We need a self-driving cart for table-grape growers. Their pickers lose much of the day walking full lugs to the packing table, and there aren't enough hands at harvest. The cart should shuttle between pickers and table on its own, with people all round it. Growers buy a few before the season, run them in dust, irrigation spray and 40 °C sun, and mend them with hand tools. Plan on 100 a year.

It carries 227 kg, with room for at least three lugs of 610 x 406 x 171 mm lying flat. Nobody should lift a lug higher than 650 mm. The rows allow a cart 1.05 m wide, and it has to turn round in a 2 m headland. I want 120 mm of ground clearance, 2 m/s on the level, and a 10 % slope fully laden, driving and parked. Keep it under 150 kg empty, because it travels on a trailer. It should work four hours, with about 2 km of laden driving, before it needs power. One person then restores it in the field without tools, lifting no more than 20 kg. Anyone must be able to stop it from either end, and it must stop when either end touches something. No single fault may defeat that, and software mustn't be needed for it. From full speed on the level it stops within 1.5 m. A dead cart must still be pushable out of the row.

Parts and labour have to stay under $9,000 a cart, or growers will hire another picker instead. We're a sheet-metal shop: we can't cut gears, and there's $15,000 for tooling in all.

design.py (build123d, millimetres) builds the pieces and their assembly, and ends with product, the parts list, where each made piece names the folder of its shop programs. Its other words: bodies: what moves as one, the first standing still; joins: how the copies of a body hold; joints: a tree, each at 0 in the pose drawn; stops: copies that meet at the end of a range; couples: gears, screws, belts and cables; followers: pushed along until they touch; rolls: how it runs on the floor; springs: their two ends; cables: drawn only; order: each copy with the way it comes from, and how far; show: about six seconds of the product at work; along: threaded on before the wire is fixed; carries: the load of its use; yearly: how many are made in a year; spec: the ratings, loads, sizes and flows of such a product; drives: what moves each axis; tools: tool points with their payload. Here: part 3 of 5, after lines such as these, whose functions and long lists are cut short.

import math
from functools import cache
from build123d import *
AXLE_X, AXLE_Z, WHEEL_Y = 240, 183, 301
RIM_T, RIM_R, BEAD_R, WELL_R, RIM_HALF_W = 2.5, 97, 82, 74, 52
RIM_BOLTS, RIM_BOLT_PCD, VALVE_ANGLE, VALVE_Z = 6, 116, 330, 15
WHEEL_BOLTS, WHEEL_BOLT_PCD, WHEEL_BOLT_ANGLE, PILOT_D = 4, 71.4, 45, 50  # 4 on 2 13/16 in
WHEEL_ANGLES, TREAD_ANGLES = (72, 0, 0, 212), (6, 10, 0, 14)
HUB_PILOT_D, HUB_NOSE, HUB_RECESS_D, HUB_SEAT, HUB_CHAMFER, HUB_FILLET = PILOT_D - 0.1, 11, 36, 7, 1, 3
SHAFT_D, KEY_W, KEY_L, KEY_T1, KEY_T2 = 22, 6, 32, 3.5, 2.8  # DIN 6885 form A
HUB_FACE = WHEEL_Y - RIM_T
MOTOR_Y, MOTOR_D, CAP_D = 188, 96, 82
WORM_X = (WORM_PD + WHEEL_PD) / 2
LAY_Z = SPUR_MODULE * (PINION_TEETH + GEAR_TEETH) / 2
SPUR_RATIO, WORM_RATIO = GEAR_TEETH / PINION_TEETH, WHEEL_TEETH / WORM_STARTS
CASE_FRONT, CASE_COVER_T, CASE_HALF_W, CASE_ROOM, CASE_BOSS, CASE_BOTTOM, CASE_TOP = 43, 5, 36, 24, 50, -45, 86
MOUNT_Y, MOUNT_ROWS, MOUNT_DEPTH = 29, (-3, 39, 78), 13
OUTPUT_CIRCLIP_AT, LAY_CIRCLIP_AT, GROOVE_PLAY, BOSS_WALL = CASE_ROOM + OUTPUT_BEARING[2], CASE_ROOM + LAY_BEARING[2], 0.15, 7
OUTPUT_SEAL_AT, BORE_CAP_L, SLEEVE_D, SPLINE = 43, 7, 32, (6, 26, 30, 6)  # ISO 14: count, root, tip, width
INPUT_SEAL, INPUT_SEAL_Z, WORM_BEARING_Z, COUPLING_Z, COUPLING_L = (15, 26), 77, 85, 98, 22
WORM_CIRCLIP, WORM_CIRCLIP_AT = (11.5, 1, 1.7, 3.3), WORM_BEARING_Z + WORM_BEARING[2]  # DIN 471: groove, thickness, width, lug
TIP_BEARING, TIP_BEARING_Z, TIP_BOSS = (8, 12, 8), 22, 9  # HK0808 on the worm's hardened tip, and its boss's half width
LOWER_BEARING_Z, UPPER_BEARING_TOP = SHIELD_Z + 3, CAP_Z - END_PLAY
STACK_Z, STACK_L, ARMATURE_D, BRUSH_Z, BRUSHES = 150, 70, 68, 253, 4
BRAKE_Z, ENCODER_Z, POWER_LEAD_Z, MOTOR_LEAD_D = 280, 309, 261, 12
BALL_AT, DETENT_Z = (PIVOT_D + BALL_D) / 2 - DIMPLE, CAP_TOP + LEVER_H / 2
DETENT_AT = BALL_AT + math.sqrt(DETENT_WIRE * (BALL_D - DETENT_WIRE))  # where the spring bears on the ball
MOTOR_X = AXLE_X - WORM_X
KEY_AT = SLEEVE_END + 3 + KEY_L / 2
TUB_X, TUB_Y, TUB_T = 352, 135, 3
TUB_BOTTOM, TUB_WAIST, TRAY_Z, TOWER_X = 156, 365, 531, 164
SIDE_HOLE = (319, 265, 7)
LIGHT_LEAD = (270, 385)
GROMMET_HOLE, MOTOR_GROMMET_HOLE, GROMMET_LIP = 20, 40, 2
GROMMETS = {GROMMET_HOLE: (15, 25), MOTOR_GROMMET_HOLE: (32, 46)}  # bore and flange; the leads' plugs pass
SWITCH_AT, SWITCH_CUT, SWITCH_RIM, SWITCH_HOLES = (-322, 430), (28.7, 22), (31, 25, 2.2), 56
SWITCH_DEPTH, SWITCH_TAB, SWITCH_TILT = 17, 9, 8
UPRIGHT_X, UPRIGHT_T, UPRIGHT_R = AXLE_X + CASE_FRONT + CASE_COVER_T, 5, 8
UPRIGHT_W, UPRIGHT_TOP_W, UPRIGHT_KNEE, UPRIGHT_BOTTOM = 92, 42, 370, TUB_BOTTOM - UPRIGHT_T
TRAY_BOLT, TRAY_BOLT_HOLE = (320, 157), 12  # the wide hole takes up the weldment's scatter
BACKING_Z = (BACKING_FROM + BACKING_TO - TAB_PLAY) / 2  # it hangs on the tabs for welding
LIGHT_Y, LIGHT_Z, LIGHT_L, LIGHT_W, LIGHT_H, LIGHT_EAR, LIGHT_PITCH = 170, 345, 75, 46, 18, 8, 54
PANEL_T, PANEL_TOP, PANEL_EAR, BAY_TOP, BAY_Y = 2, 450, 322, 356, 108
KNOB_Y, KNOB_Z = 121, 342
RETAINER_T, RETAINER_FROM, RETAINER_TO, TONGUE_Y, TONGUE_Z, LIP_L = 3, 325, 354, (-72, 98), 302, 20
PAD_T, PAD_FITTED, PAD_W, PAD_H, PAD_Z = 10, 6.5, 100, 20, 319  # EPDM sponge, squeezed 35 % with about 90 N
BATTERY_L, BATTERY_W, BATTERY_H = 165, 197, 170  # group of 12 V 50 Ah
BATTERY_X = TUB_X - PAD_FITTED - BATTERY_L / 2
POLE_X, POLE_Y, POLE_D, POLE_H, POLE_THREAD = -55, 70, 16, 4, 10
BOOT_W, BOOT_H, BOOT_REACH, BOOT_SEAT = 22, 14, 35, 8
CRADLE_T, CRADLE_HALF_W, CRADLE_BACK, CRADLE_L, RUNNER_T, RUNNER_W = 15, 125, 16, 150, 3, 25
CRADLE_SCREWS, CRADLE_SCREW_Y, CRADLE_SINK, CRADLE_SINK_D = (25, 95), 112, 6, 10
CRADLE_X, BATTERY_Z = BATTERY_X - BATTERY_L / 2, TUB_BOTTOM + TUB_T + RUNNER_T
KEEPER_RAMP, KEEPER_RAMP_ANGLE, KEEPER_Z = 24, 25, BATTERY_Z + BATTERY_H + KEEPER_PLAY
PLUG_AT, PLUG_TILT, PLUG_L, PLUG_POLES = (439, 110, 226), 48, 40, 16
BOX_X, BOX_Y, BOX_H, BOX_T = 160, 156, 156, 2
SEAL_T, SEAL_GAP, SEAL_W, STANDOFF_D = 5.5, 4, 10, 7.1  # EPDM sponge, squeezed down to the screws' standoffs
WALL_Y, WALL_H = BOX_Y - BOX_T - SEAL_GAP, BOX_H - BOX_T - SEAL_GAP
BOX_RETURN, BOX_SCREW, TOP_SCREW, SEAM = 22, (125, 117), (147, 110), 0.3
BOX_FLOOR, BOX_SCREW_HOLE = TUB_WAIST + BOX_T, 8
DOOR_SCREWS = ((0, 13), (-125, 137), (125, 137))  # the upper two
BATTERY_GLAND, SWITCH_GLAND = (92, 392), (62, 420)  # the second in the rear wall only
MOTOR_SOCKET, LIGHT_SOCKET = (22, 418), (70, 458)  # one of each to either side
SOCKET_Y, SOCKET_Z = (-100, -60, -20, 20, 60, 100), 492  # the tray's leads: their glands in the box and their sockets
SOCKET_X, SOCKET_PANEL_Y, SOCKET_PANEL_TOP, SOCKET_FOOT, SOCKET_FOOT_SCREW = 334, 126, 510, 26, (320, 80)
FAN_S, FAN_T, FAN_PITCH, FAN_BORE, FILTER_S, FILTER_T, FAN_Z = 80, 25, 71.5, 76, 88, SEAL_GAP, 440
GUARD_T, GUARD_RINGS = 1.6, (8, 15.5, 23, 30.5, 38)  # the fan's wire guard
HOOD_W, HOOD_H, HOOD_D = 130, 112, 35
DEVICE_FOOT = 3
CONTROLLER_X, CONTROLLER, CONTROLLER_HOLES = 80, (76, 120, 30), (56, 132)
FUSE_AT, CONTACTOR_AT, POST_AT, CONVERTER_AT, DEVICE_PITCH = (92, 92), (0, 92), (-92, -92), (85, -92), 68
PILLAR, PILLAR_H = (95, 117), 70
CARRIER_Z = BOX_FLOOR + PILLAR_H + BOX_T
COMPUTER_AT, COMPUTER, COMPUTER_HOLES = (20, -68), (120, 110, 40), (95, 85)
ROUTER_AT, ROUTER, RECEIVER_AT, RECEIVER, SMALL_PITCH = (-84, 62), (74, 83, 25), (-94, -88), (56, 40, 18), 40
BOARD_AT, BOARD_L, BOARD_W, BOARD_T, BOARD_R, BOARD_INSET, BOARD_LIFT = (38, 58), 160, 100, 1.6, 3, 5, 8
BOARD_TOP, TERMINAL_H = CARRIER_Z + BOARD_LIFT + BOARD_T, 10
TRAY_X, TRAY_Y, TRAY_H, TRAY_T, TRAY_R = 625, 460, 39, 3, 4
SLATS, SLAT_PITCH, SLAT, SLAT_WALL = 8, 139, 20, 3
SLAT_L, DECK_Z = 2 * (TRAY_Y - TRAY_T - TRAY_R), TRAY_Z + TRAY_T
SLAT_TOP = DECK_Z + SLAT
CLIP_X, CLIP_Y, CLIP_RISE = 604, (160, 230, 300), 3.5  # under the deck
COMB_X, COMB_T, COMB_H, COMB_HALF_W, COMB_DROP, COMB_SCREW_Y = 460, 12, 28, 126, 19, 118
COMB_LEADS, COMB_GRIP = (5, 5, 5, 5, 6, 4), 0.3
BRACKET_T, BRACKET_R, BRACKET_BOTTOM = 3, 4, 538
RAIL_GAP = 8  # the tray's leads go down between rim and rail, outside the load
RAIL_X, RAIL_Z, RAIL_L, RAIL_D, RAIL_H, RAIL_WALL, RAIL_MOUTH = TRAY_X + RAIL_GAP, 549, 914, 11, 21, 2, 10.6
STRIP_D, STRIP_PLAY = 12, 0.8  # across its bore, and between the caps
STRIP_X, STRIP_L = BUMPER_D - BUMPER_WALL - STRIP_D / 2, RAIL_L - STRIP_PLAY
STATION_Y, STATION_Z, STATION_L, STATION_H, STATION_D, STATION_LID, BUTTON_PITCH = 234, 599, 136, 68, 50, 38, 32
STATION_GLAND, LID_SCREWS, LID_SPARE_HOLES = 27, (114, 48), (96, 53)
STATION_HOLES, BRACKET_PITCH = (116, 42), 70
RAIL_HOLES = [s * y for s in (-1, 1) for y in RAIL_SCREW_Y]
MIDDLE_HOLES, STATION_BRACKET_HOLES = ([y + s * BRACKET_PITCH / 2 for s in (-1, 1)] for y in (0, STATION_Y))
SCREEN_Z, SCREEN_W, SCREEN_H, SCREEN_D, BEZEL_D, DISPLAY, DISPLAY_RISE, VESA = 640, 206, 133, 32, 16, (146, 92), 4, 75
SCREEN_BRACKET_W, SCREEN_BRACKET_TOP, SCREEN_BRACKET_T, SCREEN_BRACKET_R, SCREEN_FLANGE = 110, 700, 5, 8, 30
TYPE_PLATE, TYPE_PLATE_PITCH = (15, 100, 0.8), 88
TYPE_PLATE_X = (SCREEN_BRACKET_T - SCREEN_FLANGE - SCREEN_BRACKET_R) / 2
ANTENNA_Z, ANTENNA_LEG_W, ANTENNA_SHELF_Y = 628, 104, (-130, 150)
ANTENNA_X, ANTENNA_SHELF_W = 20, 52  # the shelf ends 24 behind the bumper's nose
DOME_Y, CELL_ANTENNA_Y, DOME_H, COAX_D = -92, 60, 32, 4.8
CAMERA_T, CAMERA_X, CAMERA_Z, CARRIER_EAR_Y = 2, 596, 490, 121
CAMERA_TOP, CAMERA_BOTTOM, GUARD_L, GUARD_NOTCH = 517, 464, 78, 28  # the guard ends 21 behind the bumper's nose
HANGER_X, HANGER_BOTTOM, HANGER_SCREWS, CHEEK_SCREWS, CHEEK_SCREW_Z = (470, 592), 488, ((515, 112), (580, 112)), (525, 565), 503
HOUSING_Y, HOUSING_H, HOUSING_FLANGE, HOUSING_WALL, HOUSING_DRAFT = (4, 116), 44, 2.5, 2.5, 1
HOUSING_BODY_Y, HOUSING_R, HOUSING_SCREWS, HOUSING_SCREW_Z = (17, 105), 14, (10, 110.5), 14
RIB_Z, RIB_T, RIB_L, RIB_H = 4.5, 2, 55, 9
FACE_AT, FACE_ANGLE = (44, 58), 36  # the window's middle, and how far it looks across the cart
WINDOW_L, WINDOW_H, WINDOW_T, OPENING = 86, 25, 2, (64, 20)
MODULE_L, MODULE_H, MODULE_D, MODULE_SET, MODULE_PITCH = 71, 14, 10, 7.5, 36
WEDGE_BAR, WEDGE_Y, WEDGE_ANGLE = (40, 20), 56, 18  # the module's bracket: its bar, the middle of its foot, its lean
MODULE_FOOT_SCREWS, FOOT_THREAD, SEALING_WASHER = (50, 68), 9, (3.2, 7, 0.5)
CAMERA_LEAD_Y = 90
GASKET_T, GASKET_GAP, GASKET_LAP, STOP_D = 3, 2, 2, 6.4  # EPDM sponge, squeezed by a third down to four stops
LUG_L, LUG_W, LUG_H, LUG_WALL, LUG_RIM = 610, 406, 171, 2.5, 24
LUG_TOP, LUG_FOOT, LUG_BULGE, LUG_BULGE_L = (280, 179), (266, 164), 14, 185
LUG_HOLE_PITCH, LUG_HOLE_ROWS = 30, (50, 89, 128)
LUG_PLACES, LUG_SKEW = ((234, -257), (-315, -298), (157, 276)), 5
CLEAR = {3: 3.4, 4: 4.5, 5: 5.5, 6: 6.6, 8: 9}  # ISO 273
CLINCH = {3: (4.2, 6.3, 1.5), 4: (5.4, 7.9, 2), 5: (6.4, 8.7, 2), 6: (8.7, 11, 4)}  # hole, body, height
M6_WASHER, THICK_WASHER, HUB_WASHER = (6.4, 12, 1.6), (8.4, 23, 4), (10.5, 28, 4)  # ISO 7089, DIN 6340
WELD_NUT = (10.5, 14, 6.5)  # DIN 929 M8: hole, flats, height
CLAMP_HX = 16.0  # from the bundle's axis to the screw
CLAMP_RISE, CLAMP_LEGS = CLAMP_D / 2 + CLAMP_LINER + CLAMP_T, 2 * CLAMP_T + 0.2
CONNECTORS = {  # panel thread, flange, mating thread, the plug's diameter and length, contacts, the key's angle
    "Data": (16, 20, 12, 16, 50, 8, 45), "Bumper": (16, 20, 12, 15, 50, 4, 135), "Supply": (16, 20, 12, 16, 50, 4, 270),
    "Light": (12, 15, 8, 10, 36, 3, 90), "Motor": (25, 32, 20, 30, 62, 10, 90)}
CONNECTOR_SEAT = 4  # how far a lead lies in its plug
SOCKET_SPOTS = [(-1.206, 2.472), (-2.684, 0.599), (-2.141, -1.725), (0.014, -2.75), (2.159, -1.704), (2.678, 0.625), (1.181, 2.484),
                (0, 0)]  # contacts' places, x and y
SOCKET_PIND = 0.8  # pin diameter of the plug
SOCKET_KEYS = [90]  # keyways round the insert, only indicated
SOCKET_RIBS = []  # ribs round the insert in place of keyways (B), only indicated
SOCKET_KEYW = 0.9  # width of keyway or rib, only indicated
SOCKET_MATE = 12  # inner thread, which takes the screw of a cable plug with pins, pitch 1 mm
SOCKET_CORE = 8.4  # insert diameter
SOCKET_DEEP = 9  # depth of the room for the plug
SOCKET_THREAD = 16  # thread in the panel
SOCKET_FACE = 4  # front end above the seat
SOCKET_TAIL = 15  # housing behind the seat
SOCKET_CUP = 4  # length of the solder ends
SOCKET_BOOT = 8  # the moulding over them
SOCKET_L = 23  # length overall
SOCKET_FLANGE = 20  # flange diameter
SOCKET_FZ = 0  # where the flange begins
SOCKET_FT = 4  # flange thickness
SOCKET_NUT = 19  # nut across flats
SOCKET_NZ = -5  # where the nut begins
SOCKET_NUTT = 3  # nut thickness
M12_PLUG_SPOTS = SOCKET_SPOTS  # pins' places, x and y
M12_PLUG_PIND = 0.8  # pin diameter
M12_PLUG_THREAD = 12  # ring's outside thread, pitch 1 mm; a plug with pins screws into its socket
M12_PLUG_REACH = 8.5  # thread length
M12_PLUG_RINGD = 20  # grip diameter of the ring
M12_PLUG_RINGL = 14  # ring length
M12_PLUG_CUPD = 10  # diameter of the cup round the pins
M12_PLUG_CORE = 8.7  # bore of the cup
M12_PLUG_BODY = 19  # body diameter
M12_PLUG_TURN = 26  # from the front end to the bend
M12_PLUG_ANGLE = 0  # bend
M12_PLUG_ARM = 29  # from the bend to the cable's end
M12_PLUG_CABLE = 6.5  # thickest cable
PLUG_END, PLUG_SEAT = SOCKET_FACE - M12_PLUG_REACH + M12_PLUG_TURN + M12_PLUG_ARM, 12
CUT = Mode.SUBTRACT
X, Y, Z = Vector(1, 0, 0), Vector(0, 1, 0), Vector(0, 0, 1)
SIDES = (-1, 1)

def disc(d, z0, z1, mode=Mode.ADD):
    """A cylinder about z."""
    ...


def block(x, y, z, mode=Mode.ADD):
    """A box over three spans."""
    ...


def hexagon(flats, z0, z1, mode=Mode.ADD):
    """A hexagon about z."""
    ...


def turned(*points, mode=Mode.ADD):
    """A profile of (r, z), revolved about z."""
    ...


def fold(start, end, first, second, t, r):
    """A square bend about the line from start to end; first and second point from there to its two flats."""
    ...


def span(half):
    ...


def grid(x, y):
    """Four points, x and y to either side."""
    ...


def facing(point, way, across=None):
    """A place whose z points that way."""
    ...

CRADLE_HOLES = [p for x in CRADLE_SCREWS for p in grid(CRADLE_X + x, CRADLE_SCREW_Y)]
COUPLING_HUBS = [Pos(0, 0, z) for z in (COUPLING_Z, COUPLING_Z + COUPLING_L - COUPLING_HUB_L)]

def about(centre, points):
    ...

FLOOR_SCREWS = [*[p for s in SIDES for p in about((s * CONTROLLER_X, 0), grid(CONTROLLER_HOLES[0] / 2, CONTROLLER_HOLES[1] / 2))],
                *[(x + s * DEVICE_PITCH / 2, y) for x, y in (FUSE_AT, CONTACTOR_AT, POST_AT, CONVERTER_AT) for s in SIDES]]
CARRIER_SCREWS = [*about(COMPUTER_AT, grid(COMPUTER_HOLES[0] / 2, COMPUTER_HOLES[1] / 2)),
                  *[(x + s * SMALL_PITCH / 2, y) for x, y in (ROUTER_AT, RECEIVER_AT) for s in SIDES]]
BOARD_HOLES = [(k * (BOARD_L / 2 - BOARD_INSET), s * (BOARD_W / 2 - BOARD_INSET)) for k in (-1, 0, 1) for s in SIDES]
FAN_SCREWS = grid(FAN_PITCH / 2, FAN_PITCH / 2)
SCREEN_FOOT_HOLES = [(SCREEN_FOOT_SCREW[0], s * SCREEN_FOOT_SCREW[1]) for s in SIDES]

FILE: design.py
@cache
def make_dome_antenna():
    with BuildPart() as dome:
        with BuildSketch(Plane.XZ):
            Ellipse(ANTENNA_SHELF_W / 2, DOME_H)
            Rectangle(ANTENNA_SHELF_W / 2, DOME_H, align=Align.MIN, mode=Mode.INTERSECT)
        revolve(axis=Axis.Z)
        disc(12, -14, 0)  # M12 x 1.5
    return dome.part


@cache
def make_cellular_antenna():
    with BuildPart() as antenna:
        with BuildSketch():
            RectangleRounded(ANTENNA_SHELF_W - 2, 166, 16)
        extrude(amount=4)
        with BuildSketch(Plane.XY.offset(4)):
            RectangleRounded(ANTENNA_SHELF_W - 8, 158, 14)
        extrude(amount=24, taper=16)
        fillet(antenna.edges().group_by(Axis.Z)[-1], 4)
        disc(12, -14, 0)  # M12 x 1.5
    return antenna.part


HOUSING_HOLES = [facing((0, y, s * HOUSING_SCREW_Z), X) for y in HOUSING_SCREWS for s in SIDES]
MODULE_FOOT_HOLES = [facing((0, y, 0), X) for y in MODULE_FOOT_SCREWS]


@cache
def make_camera_hanger():
    """Origin: on the top face, at the middle of its inner end."""
    t, b, half = CAMERA_T, 2 * CAMERA_T, CARRIER_EAR_Y + 2 * CAMERA_T
    long, at = HANGER_X[1] - HANGER_X[0], -HANGER_X[0]
    with BuildPart() as hanger:
        with BuildSketch():
            Rectangle(long, 2 * (half - b), align=(Align.MIN, Align.CENTER))
            with Locations(*[(x + at, s * y) for x, y in HANGER_SCREWS for s in SIDES]):
                Circle(CLINCH[5][0] / 2, mode=CUT)
            with Locations(*[(x + at, y) for x, y in SCREEN_FOOT_HOLES]):
                Circle(CLEAR[5] / 2, mode=CUT)  # used at the screen's end
        extrude(amount=-t)
        for s in SIDES:
            fold((0, s * (half - b), -b), (long, s * (half - b), -b), s * Y, Z, t, t)
            with BuildSketch(Plane.XZ.offset(-s * half)) as cheek:
                with Locations((0, -b)):
                    Rectangle(long, TRAY_Z - HANGER_BOTTOM - b, align=(Align.MIN, Align.MAX))
                fillet(cheek.vertices().group_by(Axis.Y)[0], 5)
                with Locations(*[(x + at, CHEEK_SCREW_Z - TRAY_Z) for x in CHEEK_SCREWS]):
                    Circle(CLEAR[5] / 2, mode=CUT)
            extrude(amount=s * t)
    return hanger.part


@cache
def make_camera_carrier():
    """Origin: on the face that carries the housings, at the cameras' height."""
    t, b, half = CAMERA_T, 2 * CAMERA_T, CARRIER_EAR_Y - CAMERA_T
    low, top, ear, guard = CAMERA_BOTTOM - CAMERA_Z, CAMERA_TOP - CAMERA_Z, HANGER_BOTTOM - CAMERA_Z, HOUSING_Y[1]
    with BuildPart() as carrier:
        with BuildSketch(Plane.YZ):
            with Locations((0, low + b)):
                Rectangle(2 * half, top - low - b, align=(Align.CENTER, Align.MIN))
            with Locations(*[(s * half, ear - t) for s in SIDES]):
                Rectangle(2 * t, 2 * t, mode=CUT)  # relief
            with Locations(*[p for y in HOUSING_SCREWS for p in grid(y, HOUSING_SCREW_Z)]):
                Circle(CLINCH[3][0] / 2, mode=CUT)
            with Locations(*[(s * CAMERA_LEAD_Y, 0) for s in SIDES]):
                Circle(SOCKET_THREAD / 2 + 0.1, mode=CUT)  # the modules' sockets
            with Locations(*[(s * y, 0) for s in SIDES for y in MODULE_FOOT_SCREWS]):
                Circle(CLEAR[3] / 2, mode=CUT)
        extrude(amount=-t)
        fold((t, -guard, low + b), (t, guard, low + b), -X, -Z, t, t)
        with BuildSketch(Plane.XY.offset(low)) as plate:
            Polygon((t, -guard), (GUARD_L, -guard), (GUARD_L, 14 - guard), (GUARD_NOTCH, -12), (GUARD_NOTCH, 12), (GUARD_L, guard - 14),
                    (GUARD_L, guard), (t, guard), align=None)
            fillet([v for v in plate.vertices() if v.X > b], 5)
        extrude(amount=t)
        for s in SIDES:
            fold((-b, s * half, ear), (-b, s * half, top), X, s * Y, t, t)
            with BuildSketch(Plane.XZ.offset(-s * CARRIER_EAR_Y)) as side:
                with Locations((-b, ear)):
                    Rectangle(CAMERA_X - b - CHEEK_SCREWS[0] + 12, top - ear, align=(Align.MAX, Align.MIN))
                fillet(side.vertices().group_by(Axis.X)[0], 5)
                with Locations(*[(x - CAMERA_X, CHEEK_SCREW_Z - CAMERA_Z) for x in CHEEK_SCREWS]):
                    Circle(CLINCH[5][0] / 2, mode=CUT)
            extrude(amount=-s * t)
    return carrier.part


FACE = Plane((*FACE_AT, 0), x_dir=Y.rotate(Axis.Z, -FACE_ANGLE), z_dir=X.rotate(Axis.Z, -FACE_ANGLE))
MODULE_SEAT, FLANGE_BACK = FACE.offset(-MODULE_SET - MODULE_D), Plane.YZ.offset(GASKET_GAP)
WEDGE = Pos(0, WEDGE_Y, 0) * Rot(0, 0, WEDGE_ANGLE)
WEDGE_FOOT, WEDGE_SEAT = (Plane(WEDGE.inverse() * plane.location) for plane in (Plane.YZ, MODULE_SEAT))
WEDGE_L = WEDGE_SEAT.origin.dot(WEDGE_SEAT.z_dir) / WEDGE_SEAT.z_dir.X  # along the bar's middle


def hood_size(inset):
    """Length, height and corner radius at the flange, so far inside the skin."""
    return HOUSING_BODY_Y[1] - HOUSING_BODY_Y[0] - 2 * inset, HOUSING_H - 2 * (GASKET_LAP + inset), HOUSING_R - inset


def housing_body(inset):
    """The housing's hood, so far inside its skin."""
    with BuildPart() as body:
        with BuildSketch(FLANGE_BACK):
            with Locations((sum(HOUSING_BODY_Y) / 2, 0)):
                RectangleRounded(*hood_size(inset))
        extrude(amount=GUARD_L, taper=HOUSING_DRAFT)
        split(bisect_by=FACE.offset(-inset), keep=Keep.BOTTOM)
        fillet(max(body.faces(), key=lambda face: face.normal_at().dot(FACE.z_dir)).edges(), 1.5 * HOUSING_WALL - inset)
    return body.part


def housing_ribs():
    """Two gussets from the flange up the long side."""
    foot = FLANGE_BACK.offset(HOUSING_FLANGE)
    with BuildPart() as ribs:
        with BuildSketch(foot):
            with Locations(*[(HOUSING_BODY_Y[1] - HOUSING_WALL, s * RIB_Z) for s in SIDES]):
                Rectangle(RIB_H + HOUSING_WALL + 2, RIB_T, align=(Align.MIN, Align.CENTER))
        extrude(amount=RIB_L, taper=HOUSING_DRAFT / 2)
        split(bisect_by=Plane(foot.origin + Y * (HOUSING_BODY_Y[1] + RIB_H), z_dir=(RIB_H + 1.5, RIB_L, 0)), keep=Keep.BOTTOM)
    return ribs.part


def housing_room():
    """The inside with the opening in the face: what the mould's core forms."""
    inside = housing_body(HOUSING_WALL)
    with BuildPart() as room:
        with BuildSketch(FLANGE_BACK):
            with Locations((FACE_AT[1], 0)):
                SlotOverall(*OPENING)
        extrude(amount=GUARD_L, taper=HOUSING_DRAFT)
        split(bisect_by=FACE, keep=Keep.BOTTOM)
        add(inside)
    return room.part


@cache
def make_camera_housing():
    """Origin as the carrier's; turned over, it serves the other side."""
    hood, ribs, room = housing_body(0), housing_ribs(), housing_room()
    with BuildPart() as housing:
        with BuildSketch(FLANGE_BACK):
            with Locations((sum(HOUSING_Y) / 2, 0)):
                RectangleRounded(HOUSING_Y[1] - HOUSING_Y[0], HOUSING_H, 5)
        extrude(amount=HOUSING_FLANGE, taper=HOUSING_DRAFT)
        add(hood)
        flange = max((face for face in housing.faces().filter_by(Plane.YZ) if face.inner_wires()), key=lambda face: face.center().X)
        fillet(flange.inner_wires()[0].edges(), HOUSING_WALL / 2)
        add(ribs)
        with Locations(*HOUSING_HOLES):
            Cone(STOP_D / 2 - 0.1, STOP_D / 2, GASKET_GAP, align=(Align.CENTER, Align.CENTER, Align.MIN))  # the gasket's stops
        back = next(face for face in housing.faces().filter_by(Plane.YZ) if len(face.inner_wires()) == len(HOUSING_HOLES))
        fillet([edge for wire in back.inner_wires() for edge in wire.edges()], HOUSING_WALL / 4)
        with Locations(*HOUSING_HOLES):
            disc(CLEAR[3], 0, GASKET_GAP + HOUSING_FLANGE, CUT)
        add(room, mode=CUT)
    return housing.part


@cache
def make_camera_gasket():
    with BuildPart() as gasket:
        with BuildSketch():
            with Locations((sum(HOUSING_BODY_Y) / 2, 0)):
                RectangleRounded(*hood_size(-GASKET_LAP))
                RectangleRounded(*hood_size(HOUSING_WALL), mode=CUT)
        extrude(amount=GASKET_T)
    return gasket.part


@cache
def make_module_bracket():
    """Origin: the middle of its foot; x runs along the bar that it is sawn from. It aims the module and leads its 2 W into the carrier."""
    with BuildPart() as bracket:
        Box(4 * WEDGE_L, *WEDGE_BAR)
        split(bisect_by=WEDGE_FOOT)
        split(bisect_by=WEDGE_SEAT, keep=Keep.BOTTOM)
        with BuildSketch(WEDGE_FOOT):
            with Locations(*[(y, 0) for y in MODULE_FOOT_SCREWS]):
                Circle(1.5)  # M3
        extrude(amount=FOOT_THREAD, mode=CUT)
        for s, deep in zip(SIDES, (FOOT_THREAD, 2 * FOOT_THREAD)):  # the outer one goes through
            with BuildSketch(WEDGE_SEAT):
                with Locations((s * MODULE_PITCH / 2, 0)):
                    Circle(1.5)  # M3
            extrude(amount=-deep, mode=CUT)
    return bracket.part

@cache
def make_camera_window():
    with BuildPart() as window:
        with BuildSketch():
            SlotOverall(WINDOW_L, WINDOW_H)
        extrude(amount=WINDOW_T)
    return window.part


@cache
def make_stereo_module():
    """Two infrared imagers, a colour imager and a projector."""
    with BuildPart() as module:
        with BuildSketch():
            SlotOverall(MODULE_L, MODULE_H)
            with GridLocations(MODULE_PITCH, 0, 2, 1):
                Circle(1.6, mode=CUT)
        extrude(amount=MODULE_D)
        with GridLocations(MODULE_PITCH / 2, 0, 4, 1):
            disc(9, MODULE_D, MODULE_D + 2.5)
            disc(6, MODULE_D + 1.5, MODULE_D + 2.5, CUT)
    return module.part


@cache
def make_cable_comb():
    """Origin: the middle of the face against the deck; the leads are pressed up tapered slots into seats that grip them."""
    with BuildPart() as comb:
        with BuildSketch(Plane.YZ) as outline:
            Rectangle(2 * COMB_HALF_W, COMB_H, align=(Align.CENTER, Align.MAX))
            fillet(outline.vertices().group_by(Axis.Y)[0], 5)
            for y, d in zip(SOCKET_Y, COMB_LEADS):
                with Locations((y, -COMB_DROP)):
                    Circle((d - COMB_GRIP) / 2, mode=CUT)
                    Trapezoid(d + 2, COMB_H - COMB_DROP, 90 - math.degrees(math.atan((0.2 * d + 1) / (COMB_H - COMB_DROP))),
                              align=(Align.CENTER, Align.MAX), mode=CUT)
            with Locations(*[((a + b) / 2, -COMB_H / 2) for a, b in zip(SOCKET_Y, SOCKET_Y[1:])]):
                RectangleRounded(26, COMB_H - 8, 4, mode=CUT)
        extrude(amount=COMB_T / 2, both=True)
        with Locations(*[(0, s * COMB_SCREW_Y) for s in SIDES]):
            disc(3.3, -16, 0, CUT)  # for 4.2 screws
    return comb.part


def lug_plan(z, inset):
    """The lug's outline at a height, so far inside its skin."""
    share = z / LUG_H
    x, y = (foot + (top - foot) * share - inset for foot, top in zip(LUG_FOOT, LUG_TOP))
    quarter = [(x, y - 8), (x - 8, y), (LUG_BULGE_L + 12 - inset / 2, y), (LUG_BULGE_L - inset / 2, y + LUG_BULGE)]
    half = quarter + [(-u, v) for u, v in reversed(quarter)]
    with BuildSketch(Plane.XY.offset(z)) as plan:
        Polygon(*half, *[(-u, -v) for u, v in half], align=None)
    return plan.sketch


@cache
def make_picking_lug():
    outside, inside = [lug_plan(z, 0) for z in (0, LUG_H)], [lug_plan(z, LUG_WALL) for z in (LUG_WALL, LUG_H)]
    under = LUG_H - LUG_RIM
    vents = [LUG_HOLE_PITCH * (k - 5.5) for k in range(12)] + [s * (LUG_BULGE_L + u) for s in SIDES for u in (34, 60)]
    with BuildPart() as lug:
        with BuildSketch(Plane.XY.offset(under)):
            RectangleRounded(LUG_L, LUG_W, 8)
        extrude(amount=LUG_RIM)
        with BuildSketch(Plane.XY.offset(under)):
            RectangleRounded(LUG_L - 2 * LUG_WALL, LUG_W - 2 * LUG_WALL, 6)
        extrude(amount=LUG_RIM - 9, mode=CUT)
        loft(outside)
        for s in SIDES:
            for y, long in ((65, 40), (112, 80), (160, 80)):  # ribs under the handles
                with BuildSketch(Plane.XZ.offset(y), Plane.XZ.offset(-y)):
                    Polygon(*[(s * x, z) for x, z in ((LUG_FOOT[0], under + 13), (LUG_L / 2 - 1, under + 13), (LUG_L / 2 - 1, under),
                                                      (LUG_TOP[0] + 6, under - 25), (LUG_TOP[0] + 3, under + 10 - long),
                                                      (LUG_FOOT[0], under + 10 - long))], align=None)
                extrude(amount=2, both=True)
            for x in (LUG_BULGE_L + 18, LUG_BULGE_L + 76):  # nesting stops
                with BuildSketch(Plane.YZ.offset(x), Plane.YZ.offset(-x)):
                    Polygon(*[(s * y, z) for y, z in ((LUG_FOOT[1], under + 13), (LUG_W / 2 - 1, under + 13), (LUG_W / 2 - 1, under),
                                                      (LUG_TOP[1] + 4, under - 22), (LUG_TOP[1] + 1, under - 75),
                                                      (LUG_FOOT[1], under - 75))], align=None)
                extrude(amount=2, both=True)
        loft(inside, mode=CUT)
        with BuildSketch(Plane.XZ):
            with Locations(*[(x, LUG_H - z) for z in LUG_HOLE_ROWS for x in vents]):
                Circle(3.5)
            Polygon((-LUG_BULGE_L, LUG_H), (10 - LUG_BULGE_L, LUG_H - 6), (LUG_BULGE_L - 10, LUG_H - 6), (LUG_BULGE_L, LUG_H), align=None)
        extrude(amount=LUG_W, both=True, mode=CUT)
    return lug.part


# ---------------------------------------------------------------- standard parts

@cache
def button_screw(d, length):
    """ISO 7380."""
    head, high, key = {3: (5.7, 1.65, 2), 4: (7.6, 2.2, 2.5), 5: (9.5, 2.75, 3), 6: (10.5, 3.3, 4), 8: (14, 4.4, 5)}[d]
    with BuildPart() as screw:
        with BuildSketch(Plane.XZ):
            with BuildLine():
                Polyline((0.7 * key, high), (0, high), (0, -length), (d / 2, -length), (d / 2, 0), (head / 2, 0), (head / 2, 0.15 * high))
                RadiusArc((head / 2, 0.15 * high), (0.7 * key, high), -0.6 * head)
            make_face()
        revolve(axis=Axis.Z)
        hexagon(key, 0.3 * high, high, CUT)
    return screw.part


@cache
def cap_screw(d, length, head, key):
    """ISO 4762."""
    with BuildPart() as screw:
        disc(d, -length, 0)
        disc(head, 0, d)
        hexagon(key, d / 2, d, CUT)
    return screw.part


@cache
def pan_screw(d, length, head, high):
    """ISO 7045, and tapping screws."""
    with BuildPart() as screw:
        disc(head, 0, high)
        fillet(screw.edges().sort_by(Axis.Z)[-1], high / 2)
        disc(d, -length, 0)
        with PolarLocations(0, 2, angular_range=180):
            block(span(head / 4), span(0.3), (high / 2, high), CUT)
    return screw.part


@cache
def hexagon_bolt(d, length, flats, high):
    """ISO 4017."""
    with BuildPart() as bolt:
        disc(d, -length, 0)
        hexagon(flats, 0, high)
    return bolt.part


@cache
def nut(d, flats, high, collar=0):
    with BuildPart() as part:
        hexagon(flats, 0, high)
        if collar:
            disc(0.92 * flats, high, high + collar)
        disc(d, 0, high + collar, CUT)
    return part.part


@cache
def sleeve(bore, outside, high):
    with BuildPart() as part:
        disc(outside, 0, high)
        disc(bore, 0, high, CUT)
    return part.part


@cache
def clinch_nut(d):
    hole, body, high = CLINCH[d]
    with BuildPart() as part:
        disc(hole, -0.9, 0)
        disc(body, 0, high)
        disc(d, -0.9, high, CUT)
    return part.part


@cache
def make_tray_nut():
    hole, flats, high = WELD_NUT
    with BuildPart() as part:
        disc(hole - 0.2, -1, 0)
        hexagon(flats, 0, high)
        disc(8, -1, high, CUT)
    return part.part


@cache
def make_lead_clip():
    with BuildPart() as clip:
        with BuildSketch():
            RectangleRounded(19, 19, 2)
        extrude(amount=1.2)
        with BuildSketch(Plane.XZ):
            with Locations((0, CLIP_RISE)):
                Circle(CLIP_RISE - 0.2)
                Circle(2, mode=CUT)
                Rectangle(2.8, CLIP_RISE, align=(Align.CENTER, Align.MIN), mode=CUT)
        extrude(amount=5, both=True)
    return clip.part


@cache
def grommet(panel, hole=GROMMET_HOLE):
    """The panel lies from z = -panel to 0."""
    lip, (bore, outside) = GROMMET_LIP, GROMMETS[hole]
    with BuildPart() as part:
        disc(outside, 0, lip)
        disc(outside, -panel - lip, -panel)
        fillet(part.edges(), 0.4 * lip)
        disc(hole, -panel, 0)
        disc(bore, -panel - lip, lip, CUT)
        fillet(part.edges().filter_by(GeomType.CIRCLE).filter_by(lambda edge: abs(edge.radius - bore / 2) < 0.01), 0.2 * lip)
    return part.part


@cache
def gland(d, flats, high, bore):
    with BuildPart() as part:
        disc(d, -8, 7)
        hexagon(flats, 0, 3.5)
        turned((0, 5.5), (0.55 * flats, 5.5), (0.55 * flats, high - 5), (0.4 * flats, high), (0, high))
        disc(bore, -8, high, CUT)
    return part.part


@cache
def make_thumb_screw():
    with BuildPart() as screw:
        disc(20, 9, 18)
        with PolarLocations(10.4, 16):
            disc(2, 9, 18, CUT)
        disc(11, 0, 9)
        disc(5, -10, 0)
    return screw.part


@cache
def make_pillar():
    with BuildPart() as pillar:
        hexagon(7, 0, PILLAR_H)
        disc(4, -6, 0)
        disc(4, PILLAR_H - 10, PILLAR_H, CUT)
    return pillar.part


@cache
def make_socket_shell():
    with BuildPart() as shell:
        with Locations((0, 0, -SOCKET_TAIL)):
            Cylinder(SOCKET_THREAD / 2, SOCKET_TAIL + SOCKET_FACE, align=(Align.CENTER, Align.CENTER, Align.MIN))
        with Locations((0, 0, SOCKET_FZ)):
            Cylinder(SOCKET_FLANGE / 2, SOCKET_FT, align=(Align.CENTER, Align.CENTER, Align.MIN))
        chamfer(shell.faces().sort_by(Axis.Z)[-1].edges(), 0.4)
        Cylinder(SOCKET_MATE / 2, 3 * SOCKET_L, mode=Mode.SUBTRACT)
    return shell.part


@cache
def make_socket_insert():
    with BuildPart() as insert:
        with Locations((0, 0, -SOCKET_TAIL)):
            Cylinder(SOCKET_MATE / 2 - 0.03, SOCKET_TAIL + SOCKET_FACE - SOCKET_DEEP, align=(Align.CENTER, Align.CENTER, Align.MIN))
            Cylinder(SOCKET_CORE / 2, SOCKET_TAIL + SOCKET_FACE - 0.5, align=(Align.CENTER, Align.CENTER, Align.MIN))
        disc(SOCKET_MATE - 1, -SOCKET_TAIL - SOCKET_BOOT, -SOCKET_TAIL)
        for turn in SOCKET_KEYS:  # keyways of the coding
            with Locations(Location((0, 0, SOCKET_FACE), (0, 0, turn)) * Location((SOCKET_CORE / 2, 0, 0))):
                Box(0.7, SOCKET_KEYW, 2 * SOCKET_DEEP, mode=Mode.SUBTRACT)
        for turn in SOCKET_RIBS:  # coding B has a rib instead, so that no A plug enters
            with Locations(Location((0, 0, SOCKET_FACE - 0.5 - SOCKET_DEEP / 2), (0, 0, turn)) * Location((SOCKET_CORE / 2, 0, 0))):
                Box(1.2, SOCKET_KEYW, SOCKET_DEEP)
        with Locations(*SOCKET_SPOTS):
            disc(SOCKET_PIND + 0.46, -SOCKET_TAIL - SOCKET_CUP, SOCKET_FACE, CUT)
    return insert.part


@cache
def make_socket_contacts():
    with BuildPart() as contacts:
        with BuildSketch(Plane.XY.offset(-SOCKET_TAIL - SOCKET_CUP)):
            with Locations(*SOCKET_SPOTS):
                Circle(SOCKET_PIND / 2 + 0.2)
        extrude(amount=SOCKET_L - 0.8)
        for z, depth in ((SOCKET_FACE - 0.8, -SOCKET_DEEP),
                         (-SOCKET_TAIL - SOCKET_CUP, SOCKET_CUP - 0.8)):  # for the plug's pins, and for the solder
            with BuildSketch(Plane.XY.offset(z)):
                with Locations(*SOCKET_SPOTS):
                    Circle(SOCKET_PIND / 2 + 0.02)
            extrude(amount=depth, mode=Mode.SUBTRACT)
    return contacts.part


@cache
def make_socket_nut():
    with BuildPart() as nut:
        with BuildSketch(Plane.XY.offset(SOCKET_NZ)):
            RegularPolygon(SOCKET_NUT / 2, 6, major_radius=False)
            Circle(SOCKET_THREAD / 2 + 0.04, mode=Mode.SUBTRACT)
        extrude(amount=SOCKET_NUTT)
    return nut.part


@cache
def panel_socket(kind):  # shell, insert and contacts as one
    panel, flange, mate, _, _, contacts, key = CONNECTORS[kind]
    floor = SOCKET_FACE - SOCKET_DEEP
    with BuildPart() as socket:
        disc(flange, 0, SOCKET_FACE)
        chamfer(socket.edges().sort_by(Axis.Z)[-1], 0.4)
        disc(panel, -SOCKET_TAIL, 0)
        disc(mate, floor, SOCKET_FACE, CUT)
        disc(0.7 * mate, floor, SOCKET_FACE - 0.5)
        with PolarLocations(0.22 * mate, contacts):
            disc(mate / 12, floor, SOCKET_FACE, CUT)
        with PolarLocations(0.35 * mate, 1, key):
            block(span(0.5), span(0.6), (floor, SOCKET_FACE), CUT)
    return socket.part


@cache
def cable_plug(kind, lead_d):  # body and locking ring as one, without the pins
    """Origin: its socket's."""
    _, _, mate, body, long, _, key = CONNECTORS[kind]
    nose = SOCKET_FACE - M12_PLUG_REACH
    with BuildPart() as plug:
        turned((0, nose), (mate / 2, nose), (mate / 2, SOCKET_FACE), (body / 2, SOCKET_FACE), (body / 2, 0.3 * long),
               (0.45 * body, 0.3 * long), (0.45 * body, 0.7 * long), (lead_d / 2 + 1.5, long), (0, long))
        with PolarLocations(body / 2, 12):
            block(span(0.4), span(0.4), (SOCKET_FACE, 0.3 * long), CUT)
        disc(0.7 * mate + 0.3, nose, SOCKET_FACE, CUT)
        with PolarLocations(0.35 * mate, 1, key):
            block(span(0.4), span(0.5), (nose, SOCKET_FACE))
        disc(lead_d + 0.2, long - CONNECTOR_SEAT, long, CUT)
    return plug.part


@cache
def make_coax_socket():
    """Type N: 5/8-24 on the nose."""
    with BuildPart() as socket:
        hexagon(19, 0, SOCKET_FACE)
        disc(16, -SOCKET_TAIL, 0)
        disc(15.9, SOCKET_FACE, SOCKET_FACE + 12)
    return socket.part


@cache
def make_coax_plug():
    with BuildPart() as plug:
        turned((0, 16), (7.95, 16), (7.95, 8), (10, 8), (10, 26), (6.5, 27), (6.5, 38), (4, PLUG_END), (0, PLUG_END))
        disc(5.2, PLUG_END - PLUG_SEAT, PLUG_END, CUT)
    return plug.part


@cache
def make_m12_plug_body():
    arm = Location((0, 0, M12_PLUG_TURN), (0, M12_PLUG_ANGLE, 0))
    with BuildPart() as body:
        with Locations((0, 0, 0.4)):
            Cylinder(M12_PLUG_CUPD / 2, M12_PLUG_RINGL + 1, align=(Align.CENTER, Align.CENTER, Align.MIN))
        with Locations((0, 0, M12_PLUG_RINGL + 0.1)):
            Cylinder(M12_PLUG_BODY / 2, M12_PLUG_TURN - M12_PLUG_RINGL - 0.1, align=(Align.CENTER, Align.CENTER, Align.MIN))
        with Locations((0, 0, M12_PLUG_TURN)):
            Sphere(M12_PLUG_BODY / 2)  # the elbow, hidden in a straight plug
        with BuildSketch(Plane(arm)):
            Circle(M12_PLUG_BODY / 2)
        extrude(amount=M12_PLUG_ARM - 10)
        with BuildSketch(Plane(arm * Location((0, 0, M12_PLUG_ARM - 10)))):
            Circle(M12_PLUG_BODY / 2 - 0.8)
            with PolarLocations(M12_PLUG_BODY / 2 - 0.8, 12):  # the gland nut's grip
                Circle(0.7, mode=Mode.SUBTRACT)
        extrude(amount=10)
        with BuildSketch(Plane(arm * Location((0, 0, M12_PLUG_ARM)))):
            Circle(M12_PLUG_CABLE / 2)
        extrude(amount=-12, mode=Mode.SUBTRACT)
        with BuildSketch():
            Circle(M12_PLUG_CORE / 2)
        extrude(amount=M12_PLUG_REACH + 0.5, mode=Mode.SUBTRACT)
        with Locations((0, M12_PLUG_CORE / 2, 0.4)):  # the key
            Box(0.7, 0.5, M12_PLUG_REACH + 0.5, align=(Align.CENTER, Align.CENTER, Align.MIN))
        with Locations(*M12_PLUG_SPOTS):
            Cylinder(M12_PLUG_PIND / 2 + 0.03, 2 * M12_PLUG_RINGL, mode=Mode.SUBTRACT)
    return body.part


@cache
def make_m12_plug_ring():
    with BuildPart() as ring:
        Cylinder(M12_PLUG_THREAD / 2, M12_PLUG_RINGL, align=(Align.CENTER, Align.CENTER, Align.MIN))
        chamfer(ring.faces().sort_by(Axis.Z)[0].edges(), 0.4)
        with BuildSketch(Plane.XY.offset(M12_PLUG_REACH)):
            Circle(M12_PLUG_RINGD / 2)
            with PolarLocations(M12_PLUG_RINGD / 2, 24):
                Rectangle(0.7, 0.7, mode=Mode.SUBTRACT)
        extrude(amount=M12_PLUG_RINGL - M12_PLUG_REACH)
        Cylinder(M12_PLUG_CUPD / 2 + 0.1, 3 * M12_PLUG_RINGL, mode=Mode.SUBTRACT)
    return ring.part


@cache
def make_m12_plug_pins():
    with BuildPart() as pins:
        with BuildSketch(Plane.XY.offset(1.5)):
            with Locations(*M12_PLUG_SPOTS):
                Circle(M12_PLUG_PIND / 2)
        extrude(amount=M12_PLUG_RINGL - 1.5)
        chamfer(pins.faces().group_by(Axis.Z)[0].edges(), 0.2 * M12_PLUG_PIND)
    return pins.part


# ---------------------------------------------------------------- where the copies stand

ENDS = [Rot(0, 0, 0), Rot(0, 0, 180)]  # the screen's end and the antennas' end
FRONT, REAR = ENDS
CORNERS = [(end, s) for end in ENDS for s in SIDES]
CORNER_NAMES = ("front right", "front left", "rear left", "rear right")


def ends(*places):
    """The same at both ends."""
    return [end * place for end in ENDS for place in places]


def corners(place):
    """The same at all four corners; place takes the side."""
    return [end * place(s) for end, s in CORNERS]


def on(frames, *places):
    return [frame * place for frame in frames for place in places]


def up(z):
    return Pos(0, 0, z)


def down(z):
    return facing((0, 0, z), -Z, X)


def standing(points, z, way=Z):
    return [facing((x, y, z), way, X) for x, y in points]


def circle(pcd, count, start, z):
    return [Rot(0, 0, start + 360 / count * k) * Pos(pcd / 2, 0, z) for k in range(count)]


def lying(x, y, turn, reach):
    tilt = math.degrees(math.atan((TRAY_Z + TRAY_H - SLAT_TOP) / (y + reach + TRAY_Y - TRAY_T)))
    return Pos(x, y + reach, SLAT_TOP) * Rot(-tilt, 0, 0) * Pos(0, -reach, 0) * Rot(0, 0, turn)


LUG_OFF_SLAT = LUG_PLACES[0][0] - 1.5 * SLAT_PITCH + SLAT / 2
LUG_REACH = LUG_FOOT[0] / math.cos(math.radians(LUG_SKEW)) + LUG_OFF_SLAT * math.tan(math.radians(LUG_SKEW))
CASES = corners(lambda s: Pos(AXLE_X, s * MOTOR_Y, AXLE_Z))
MOTORS = corners(lambda s: facing((MOTOR_X, s * MOTOR_Y, AXLE_Z), Z, -s * Y))
AXLES = corners(lambda s: facing((AXLE_X, s * MOTOR_Y, AXLE_Z), s * Y, -s * X))
LAY_AXLES = on(AXLES, Pos(0, LAY_Z, 0))
SHAFTS = [axle * Rot(0, 0, angle) for axle, angle in zip(AXLES, WHEEL_ANGLES)]
PINIONS = [axle * Rot(0, 0, -SPUR_RATIO * angle) for axle, angle in zip(LAY_AXLES, WHEEL_ANGLES)]
ROTORS = [case * Pos(-WORM_X, 0, 0) * Rot(0, 0, s * SPUR_RATIO * WORM_RATIO * angle)
          for case, (_, s), angle in zip(CASES, CORNERS, WHEEL_ANGLES)]
HUBS, WHEELS = on(SHAFTS, up(HUB_FACE - MOTOR_Y)), on(SHAFTS, up(WHEEL_Y - MOTOR_Y))
TYRES = [facing(wheel.position, -Y, X) * Rot(0, 0, angle) for wheel, angle in zip(WHEELS, TREAD_ANGLES)]
LIGHTS = corners(lambda s: facing((UPRIGHT_X + UPRIGHT_T, s * LIGHT_Y, LIGHT_Z), X, Z))
PLUG = Pos(*PLUG_AT) * Rot(0, -PLUG_TILT, 0) * Rot(90, 0, 0)
BATTERY_PLUGS = [PLUG, Pos(0, 2 * PLUG_AT[1], 0) * REAR * PLUG * Rot(180, 0, 0)]  # both hang on the cart's left
BATTERIES = ends(Pos(BATTERY_X, 0, BATTERY_Z))
MINUS_POLES, PLUS_POLES = (on(BATTERIES, Pos(POLE_X, s * POLE_Y, BATTERY_H)) for s in SIDES)
CLAMPS = [facing((s * SIDE_HOLE[0], TUB_Y - TUB_T, SIDE_HOLE[1]), -Y, s * X) for s in (1, -1)]
SWITCHES = ends(facing((SWITCH_AT[0], -TUB_Y, SWITCH_AT[1]), -Y, X))
DOORS, BOX_SIDES = (ends(facing((0, y, TUB_WAIST), -Y, X)) for y in (BOX_Y, WALL_Y))
FAN = facing((0, WALL_Y - BOX_T, FAN_Z), -Y, X)
RAILS = ends(facing((RAIL_X, 0, RAIL_Z), -Y, X))
STATIONS = ends(facing((TRAY_X + BRACKET_T, STATION_Y, STATION_Z), X, Y))
BUTTONS = [Pos(k * BUTTON_PITCH, 0, STATION_D - 2) for k in (-1, 0, 1)]
SCREEN = facing((TRAY_X + SCREEN_BRACKET_T, 0, SCREEN_Z), X, Y)
TYPE_PLATE_AT = Pos(TRAY_X + TYPE_PLATE_X, 0, SCREEN_BRACKET_TOP)
ANTENNAS = [REAR * Pos(TRAY_X + ANTENNA_X, y, ANTENNA_Z) for y in (DOME_Y, CELL_ANTENNA_Y)]
HOUSINGS = on(ends(Pos(CAMERA_X, 0, CAMERA_Z)), Rot(0, 0, 0), Rot(180, 0, 0))
MODULES = on(HOUSINGS, MODULE_SEAT.location)
POWER_WALL, SIGNAL_WALL = ends(facing((BOX_X, *BATTERY_GLAND), X, Y)), [REAR * facing((BOX_X, *SWITCH_GLAND), X, Y)]
MOTOR_WALL, LIGHT_WALL = (corners(lambda s: facing((BOX_X, s * y, z), X, Y)) for y, z in (MOTOR_SOCKET, LIGHT_SOCKET))
SOCKET_ROW = [ends(facing((SOCKET_X, y, SOCKET_Z), X, Y)) for y in SOCKET_Y]  # screen or antennas (two), cameras (two), station, bumper
SPLIT_WALL = ends(*[facing((BOX_X, y, SOCKET_Z), X, Y) for y in SOCKET_Y])
SHELF_HOLES = corners(lambda s: Pos(SOCKET_FOOT_SCREW[0], s * SOCKET_FOOT_SCREW[1], PANEL_TOP))
HANGER_HOLES = [(x, s * y) for x, y in HANGER_SCREWS for s in SIDES]
CHEEK_HOLES = ends(*[facing((x, s * CARRIER_EAR_Y, CHEEK_SCREW_Z), s * Y) for x in CHEEK_SCREWS for s in SIDES])
LID_HOLES, DOOR_HOLES = standing(grid(*TOP_SCREW), TUB_WAIST + BOX_H), on(DOORS, *[facing((x, z, 0), -Z) for x, z in DOOR_SCREWS])
COAX_WALL, SUPPLY_WALL, M12_WALL, EDGE_WALL = [SOCKET_ROW[0][1], SOCKET_ROW[1][1]], SOCKET_ROW[1][:1], SOCKET_ROW[4], SOCKET_ROW[5]
DATA_WALL = [SOCKET_ROW[0][0], *SOCKET_ROW[2], *SOCKET_ROW[3]]
M12_PLUGS = on(M12_WALL, up(SOCKET_FACE - M12_PLUG_REACH))
CAMERA_WALL, FOOT_HOLES = on(HOUSINGS, facing((-CAMERA_T, CAMERA_LEAD_Y, 0), -X, Z)), on(HOUSINGS, *MODULE_FOOT_HOLES)
RIM_HOLES = ends(*[facing((TRAY_X, y, RAIL_Z), X, Y) for y in RAIL_HOLES])
SCREEN_RIM_HOLES, ANTENNA_RIM_HOLES = (on([end], *[facing((TRAY_X, y, RAIL_Z), X, Y) for y in MIDDLE_HOLES]) for end in ENDS)
STATION_RIM_HOLES = ends(*[facing((TRAY_X, y, RAIL_Z), X, Y) for y in STATION_BRACKET_HOLES])
FAN_HOLES = on([FAN], *[Pos(x, y, 0) for x, y in FAN_SCREWS])
KNOB_HOLES = corners(lambda s: facing((TUB_X, s * KNOB_Y, KNOB_Z), X))

AT = {
    "Tub floor": [up(TUB_BOTTOM)],
    "Tub side": ends(Pos(0, -TUB_Y, TUB_BOTTOM)),
    "End panel": ends(Pos(TUB_X, 0, PANEL_TOP)),
    "Left upright": ends(Pos(UPRIGHT_X, TUB_Y, UPRIGHT_BOTTOM)),
    "Right upright": ends(Pos(UPRIGHT_X, -TUB_Y, UPRIGHT_BOTTOM)),
    "Backing plate": corners(lambda s: facing((UPRIGHT_X + UPRIGHT_T / 2, s * (TUB_Y - TUB_T), BACKING_Z), -s * Y, X)),
    "Tub grommet": corners(lambda s: facing((LIGHT_LEAD[0], s * TUB_Y, LIGHT_LEAD[1]), s * Y)),
    "Motor grommet": corners(lambda s: facing((MOTOR_X, s * TUB_Y, AXLE_Z + POWER_LEAD_Z), s * Y)),
    "Power switch": SWITCHES[:1],
    "Switch rocker": [SWITCHES[0] * up(SWITCH_RIM[2] / 2) * Rot(0, SWITCH_TILT, 0)],
    "Switch blank": SWITCHES[1:],
    "Cradle nut": standing(CRADLE_HOLES, TUB_BOTTOM, -Z),
    "Ledge nut": standing(grid(*BOX_SCREW), TUB_WAIST - TUB_T, -Z),
    "Tray nut": standing(grid(*TRAY_BOLT), TRAY_Z - UPRIGHT_T, -Z),
    "Retainer nut": on(KNOB_HOLES, down(-PANEL_T)),
    "Shelf nut": on(SHELF_HOLES, down(-PANEL_T)),
    "Battery cradle": ends(Pos(CRADLE_X, 0, TUB_BOTTOM + TUB_T)),
    "Cradle screw": standing(CRADLE_HOLES, TUB_BOTTOM + TUB_T + CRADLE_T - CRADLE_SINK),
    "Battery keeper": ends(Pos(CRADLE_X, 0, KEEPER_Z)),
    "Battery": BATTERIES,
    "Pole fuse": PLUS_POLES,
    "Pole lug": MINUS_POLES,
    "Pole screw": [pole * up(BOOT_SEAT) for pair in zip(PLUS_POLES, MINUS_POLES) for pole in pair],
    "Battery plug": on(BATTERY_PLUGS, Rot(0, 0, 0), Rot(0, 180, 0)),
    "Clamp band": on(CLAMPS, Pos(CLAMP_HX, 0, 0) * Rot(0, 0, 180)),
    "Clamp liner": on(CLAMPS, Pos(CLAMP_HX, 0, 0) * Rot(0, 0, 180)),
    "Clamp screw": on(CLAMPS, down(-TUB_T)),
    "Clamp washer": on(CLAMPS, up(CLAMP_LEGS)),
    "Clamp nut": on(CLAMPS, up(CLAMP_LEGS + M6_WASHER[2]) * Rot(0, 0, 90)),
    "Battery retainer": ends(Pos(TUB_X, 0, KNOB_Z)),
    "Retainer pad": ends(facing((TUB_X, 0, PAD_Z), -X, Y)),
    "Thumb screw": on(KNOB_HOLES, up(RETAINER_T)),
    "Work light": LIGHTS,
    "Light lens": LIGHTS,
    "Light screw": on(LIGHTS, *[Pos(s * LIGHT_PITCH / 2, 0, LIGHT_EAR) for s in SIDES]),

    "Gear case": CASES,
    "Gear cover": CASES,
    "Output bearing outer": on(AXLES, up(CASE_ROOM), down(-CASE_ROOM)),
    "Output seal": on(AXLES, up(OUTPUT_SEAL_AT)),
    "Output circlip": on(AXLES, up(OUTPUT_CIRCLIP_AT), down(-OUTPUT_CIRCLIP_AT)),
    "Output bore cap": on(AXLES, down(0)),
    "Pinion bearing outer": on(LAY_AXLES, up(CASE_ROOM), down(-CASE_ROOM)),
    "Pinion circlip": on(LAY_AXLES, up(LAY_CIRCLIP_AT), down(-LAY_CIRCLIP_AT)),
    "Pinion bore cap": on(LAY_AXLES, up(0), down(0)),
    "Input seal": on(MOTORS, up(INPUT_SEAL_Z)),
    "Worm bearing outer": on(MOTORS, up(WORM_BEARING_Z)),
    "Worm bearing circlip": on(MOTORS, up(WORM_CIRCLIP_AT)),
    "Tip bearing cup": on(MOTORS, up(TIP_BEARING_Z)),
    "Motor shield": MOTORS,
    "Motor can": MOTORS,
    "Motor magnets": MOTORS,
    "Motor bearing outer": on(MOTORS, up(LOWER_BEARING_Z), down(UPPER_BEARING_TOP)),
    "Brush ring": MOTORS,
    "Brush": on(MOTORS, *[Rot(0, 0, 45 + 360 / BRUSHES * k) * facing((0, 0, BRUSH_Z), X, Z) for k in range(BRUSHES)]),
    "Brake coil": MOTORS,
    "Brake plate": MOTORS,
    "Brake spring": MOTORS,
    "Release pin": MOTORS,
    "Brake lever": MOTORS,
    "Detent ball": MOTORS,
    "Detent spring": on(MOTORS, facing((-DETENT_AT, 0, DETENT_Z), -X)),
    "Encoder head": MOTORS,
    "Motor cap": MOTORS,
    "Worm": ROTORS,
    "Worm bearing inner": on(ROTORS, up(WORM_BEARING_Z)),
    "Worm shaft circlip": on(ROTORS, up(WORM_CIRCLIP_AT)),
    "Tip bearing needles": on(ROTORS, up(TIP_BEARING_Z)),
    "Motor coupling": ROTORS,
    "Coupling hub": on(ROTORS, *COUPLING_HUBS),
    "Armature": ROTORS,
    "Armature winding": ROTORS,
    "Commutator": ROTORS,
    "Motor bearing inner": on(ROTORS, up(LOWER_BEARING_Z), down(UPPER_BEARING_TOP)),
    "Brake disc": ROTORS,
    "Encoder magnet": ROTORS,
    "Pinion shaft": PINIONS,
    "Worm wheel": PINIONS,
    "Worm wheel spacer": PINIONS,
    "Pinion bearing inner": on(PINIONS, up(CASE_ROOM), down(-CASE_ROOM)),
    "Output shaft": SHAFTS,
    "Output gear": SHAFTS,
    "Output bearing inner": on(SHAFTS, up(CASE_ROOM), down(-CASE_ROOM)),
    "Seal sleeve": SHAFTS,
    "Gearmotor screw": on(CASES, *[facing((UPRIGHT_X + UPRIGHT_T - AXLE_X, s * MOUNT_Y, z), X) for s in SIDES for z in MOUNT_ROWS]),

    "Hub key": on(SHAFTS, facing((SHAFT_D / 2 - KEY_T1, 0, KEY_AT), X, Z)),
    "Hub": HUBS,
    "Hub washer": on(HUBS, up(HUB_SEAT)),
    "Hub bolt": on(HUBS, up(HUB_SEAT + HUB_WASHER[2])),
    "Outer rim": WHEELS,
    "Inner rim": on(WHEELS, down(0)),
    "Rim bolt": on(WHEELS, *circle(RIM_BOLT_PCD, RIM_BOLTS, 0, 0)),
    "Tyre": TYRES,
    "Inner tube": WHEELS,
    "Wheel bolt": on(WHEELS, *circle(WHEEL_BOLT_PCD, WHEEL_BOLTS, WHEEL_BOLT_ANGLE, RIM_T)),

    "Box base": [up(TUB_WAIST)],
    "Floor nut": standing([*FLOOR_SCREWS, *FAN_SCREWS, *grid(*PILLAR)], TUB_WAIST, -Z),
    "Lid nut": on(LID_HOLES, up(-2 * BOX_T - SEAL_GAP)),
    "Box side": BOX_SIDES,
    "Base nut": on(DOOR_HOLES, up(-2 * BOX_T - SEAL_GAP)),
    "Door gasket": BOX_SIDES,
    "Lid gasket": [up(TUB_WAIST + WALL_H)],
    "Power gland": POWER_WALL,
    "Signal gland": SIGNAL_WALL,
    "Split gland": SPLIT_WALL,
    "Socket panel": ends(Pos(SOCKET_X, 0, PANEL_TOP)),
    "Panel screw": on(SHELF_HOLES, up(BOX_T)),

    "Socket shell": M12_WALL,
    "Socket insert": M12_WALL,
    "Socket contacts": M12_WALL,
    "Socket nut": M12_WALL,
    "Coax socket": COAX_WALL,
    "Data socket": DATA_WALL,
    "Bumper socket": EDGE_WALL,
    "Supply socket": SUPPLY_WALL,
    "Light socket": LIGHT_WALL,
    "Motor socket": MOTOR_WALL,
    "Large lock nut": on(POWER_WALL + SPLIT_WALL, down(-BOX_T)),
    "Panel lock nut": on(COAX_WALL + DATA_WALL + EDGE_WALL + SUPPLY_WALL, down(-BOX_T)),
    "Small lock nut": on(SIGNAL_WALL + LIGHT_WALL, down(-BOX_T)),
    "Motor lock nut": on(MOTOR_WALL, down(-BOX_T)),
    "Data plug": DATA_WALL,
    "Bumper plug": EDGE_WALL,
    "Supply plug": SUPPLY_WALL,
    "Light plug": LIGHT_WALL,
    "Motor plug": MOTOR_WALL,
    "M12 plug body": M12_PLUGS,
    "M12 plug ring": M12_PLUGS,
    "M12 plug pins": M12_PLUGS,
    "Coax plug": COAX_WALL,
    "Motor controller": ends(Pos(CONTROLLER_X, 0, BOX_FLOOR)),
    "Main fuse": standing([FUSE_AT], BOX_FLOOR),
    "Logic fuse": standing([FUSE_AT], BOX_FLOOR),
    "Contactor": standing([CONTACTOR_AT], BOX_FLOOR),
    "Bus post": standing([POST_AT], BOX_FLOOR),
    "Converter": standing([CONVERTER_AT], BOX_FLOOR),
    "Vent filter": [up(BOX_FLOOR)],
    "Floor screw": standing(FLOOR_SCREWS, BOX_FLOOR + DEVICE_FOOT) + standing(FAN_SCREWS, BOX_FLOOR + FILTER_T),
    "Box washer": standing(grid(*BOX_SCREW), BOX_FLOOR),
    "Box screw": standing(grid(*BOX_SCREW), BOX_FLOOR + M6_WASHER[2]),
    "Pillar": standing(grid(*PILLAR), BOX_FLOOR),
    "Carrier plate": [up(CARRIER_Z - BOX_T)],
    "Board standoff": standing(about(BOARD_AT, BOARD_HOLES), CARRIER_Z - BOX_T),
    "Computer": standing([COMPUTER_AT], CARRIER_Z),
    "Router": standing([ROUTER_AT], CARRIER_Z),
    "Satellite receiver": standing([RECEIVER_AT], CARRIER_Z),
    "Device screw": standing(CARRIER_SCREWS, CARRIER_Z - BOX_T, -Z),
    "Safety board": standing([BOARD_AT], CARRIER_Z + BOARD_LIFT),
    "Board screw": standing(about(BOARD_AT, BOARD_HOLES), BOARD_TOP),
    "Carrier screw": standing(grid(*PILLAR), CARRIER_Z),
    "Box lid": [up(TUB_WAIST + BOX_H)],
    "Lid screw": LID_HOLES,
    "Fan door": DOORS[:1],
    "Box door": DOORS[1:],
    "Fan hood": [facing((0, BOX_Y + HOOD_D, FAN_Z), Y, -X)],
    "Fan filter": [FAN * down(-BOX_T)],
    "Fan frame": [FAN],
    "Fan rotor": [FAN],
    "Fan screw": on(FAN_HOLES, down(-BOX_T)),
    "Fan guard": [FAN * up(FAN_T)],
    "Fan nut": on(FAN_HOLES, up(FAN_T + GUARD_T)),
    "Door screw": DOOR_HOLES,

    "Tray pan": [up(TRAY_Z)],
    "Slat": [facing((SLAT_PITCH * (k - (SLATS - 1) / 2), 0, SLAT_TOP - SLAT / 2), Y, X) for k in range(SLATS)],
    "Tray washer": standing(grid(*TRAY_BOLT), DECK_Z),
    "Tray bolt": standing(grid(*TRAY_BOLT), DECK_Z + THICK_WASHER[2]),
    "Lead clip": ends(*standing([(CLIP_X, y) for y in CLIP_Y], TRAY_Z, -Z)),
    "Cable comb": ends(Pos(COMB_X, 0, TRAY_Z)),
    "Comb screw": standing(grid(COMB_X, COMB_SCREW_Y), DECK_Z),
    "Screen bracket": [Pos(TRAY_X, 0, RAIL_Z)],
    "Type plate": [TYPE_PLATE_AT],
    "Plate screw": [TYPE_PLATE_AT * Pos(0, s * TYPE_PLATE_PITCH / 2, TYPE_PLATE[2]) for s in SIDES],
    "Antenna bracket": [REAR * Pos(TRAY_X, 0, RAIL_Z)],
    "Station bracket": ends(facing((TRAY_X, STATION_Y, RAIL_Z), X, Y)),
    "Bracket nut": on(STATION_RIM_HOLES + ANTENNA_RIM_HOLES, up(BRACKET_T)),
    "Bracket screw": on(STATION_RIM_HOLES + ANTENNA_RIM_HOLES + SCREEN_RIM_HOLES, down(-TRAY_T)),
    "Screen foot screw": standing(SCREEN_FOOT_HOLES, DECK_Z),
    "Rail spacer": RIM_HOLES,
    "Bumper rail": RAILS,
    "Rail screw": on(RIM_HOLES, up(RAIL_GAP + RAIL_WALL)),
    "Rail nut": on(RIM_HOLES, down(-TRAY_T)),
    "Bumper profile": RAILS,
    "Contact strip": on(RAILS, Pos(STRIP_X, -STRIP_PLAY / 2, 0)),
    "Bumper end cap": on(RAILS, up(RAIL_L / 2), down(-RAIL_L / 2)),
    "Screen": [SCREEN],
    "Screen glass": [SCREEN],
    "Screen screw": on([SCREEN], *standing(grid(VESA / 2, VESA / 2), -SCREEN_BRACKET_T, -Z)),
    "Station box": STATIONS,
    "Station lid": STATIONS,
    "Station lid screw": on(STATIONS, *standing(grid(LID_SCREWS[0] / 2, LID_SCREWS[1] / 2), STATION_D - 4)),
    "Button body": on(STATIONS, *BUTTONS),
    "Pause button": on(STATIONS, BUTTONS[0]),
    "Start button": on(STATIONS, BUTTONS[1]),
    "Stop button": on(STATIONS, BUTTONS[2]),
    "Station gland": on(STATIONS, facing((-STATION_L / 2, 0, STATION_GLAND), -X)),
    "Station screw": on(STATIONS, *standing(grid(STATION_HOLES[0] / 2, STATION_HOLES[1] / 2), -BRACKET_T, -Z)),
    "Dome antenna": ANTENNAS[:1],
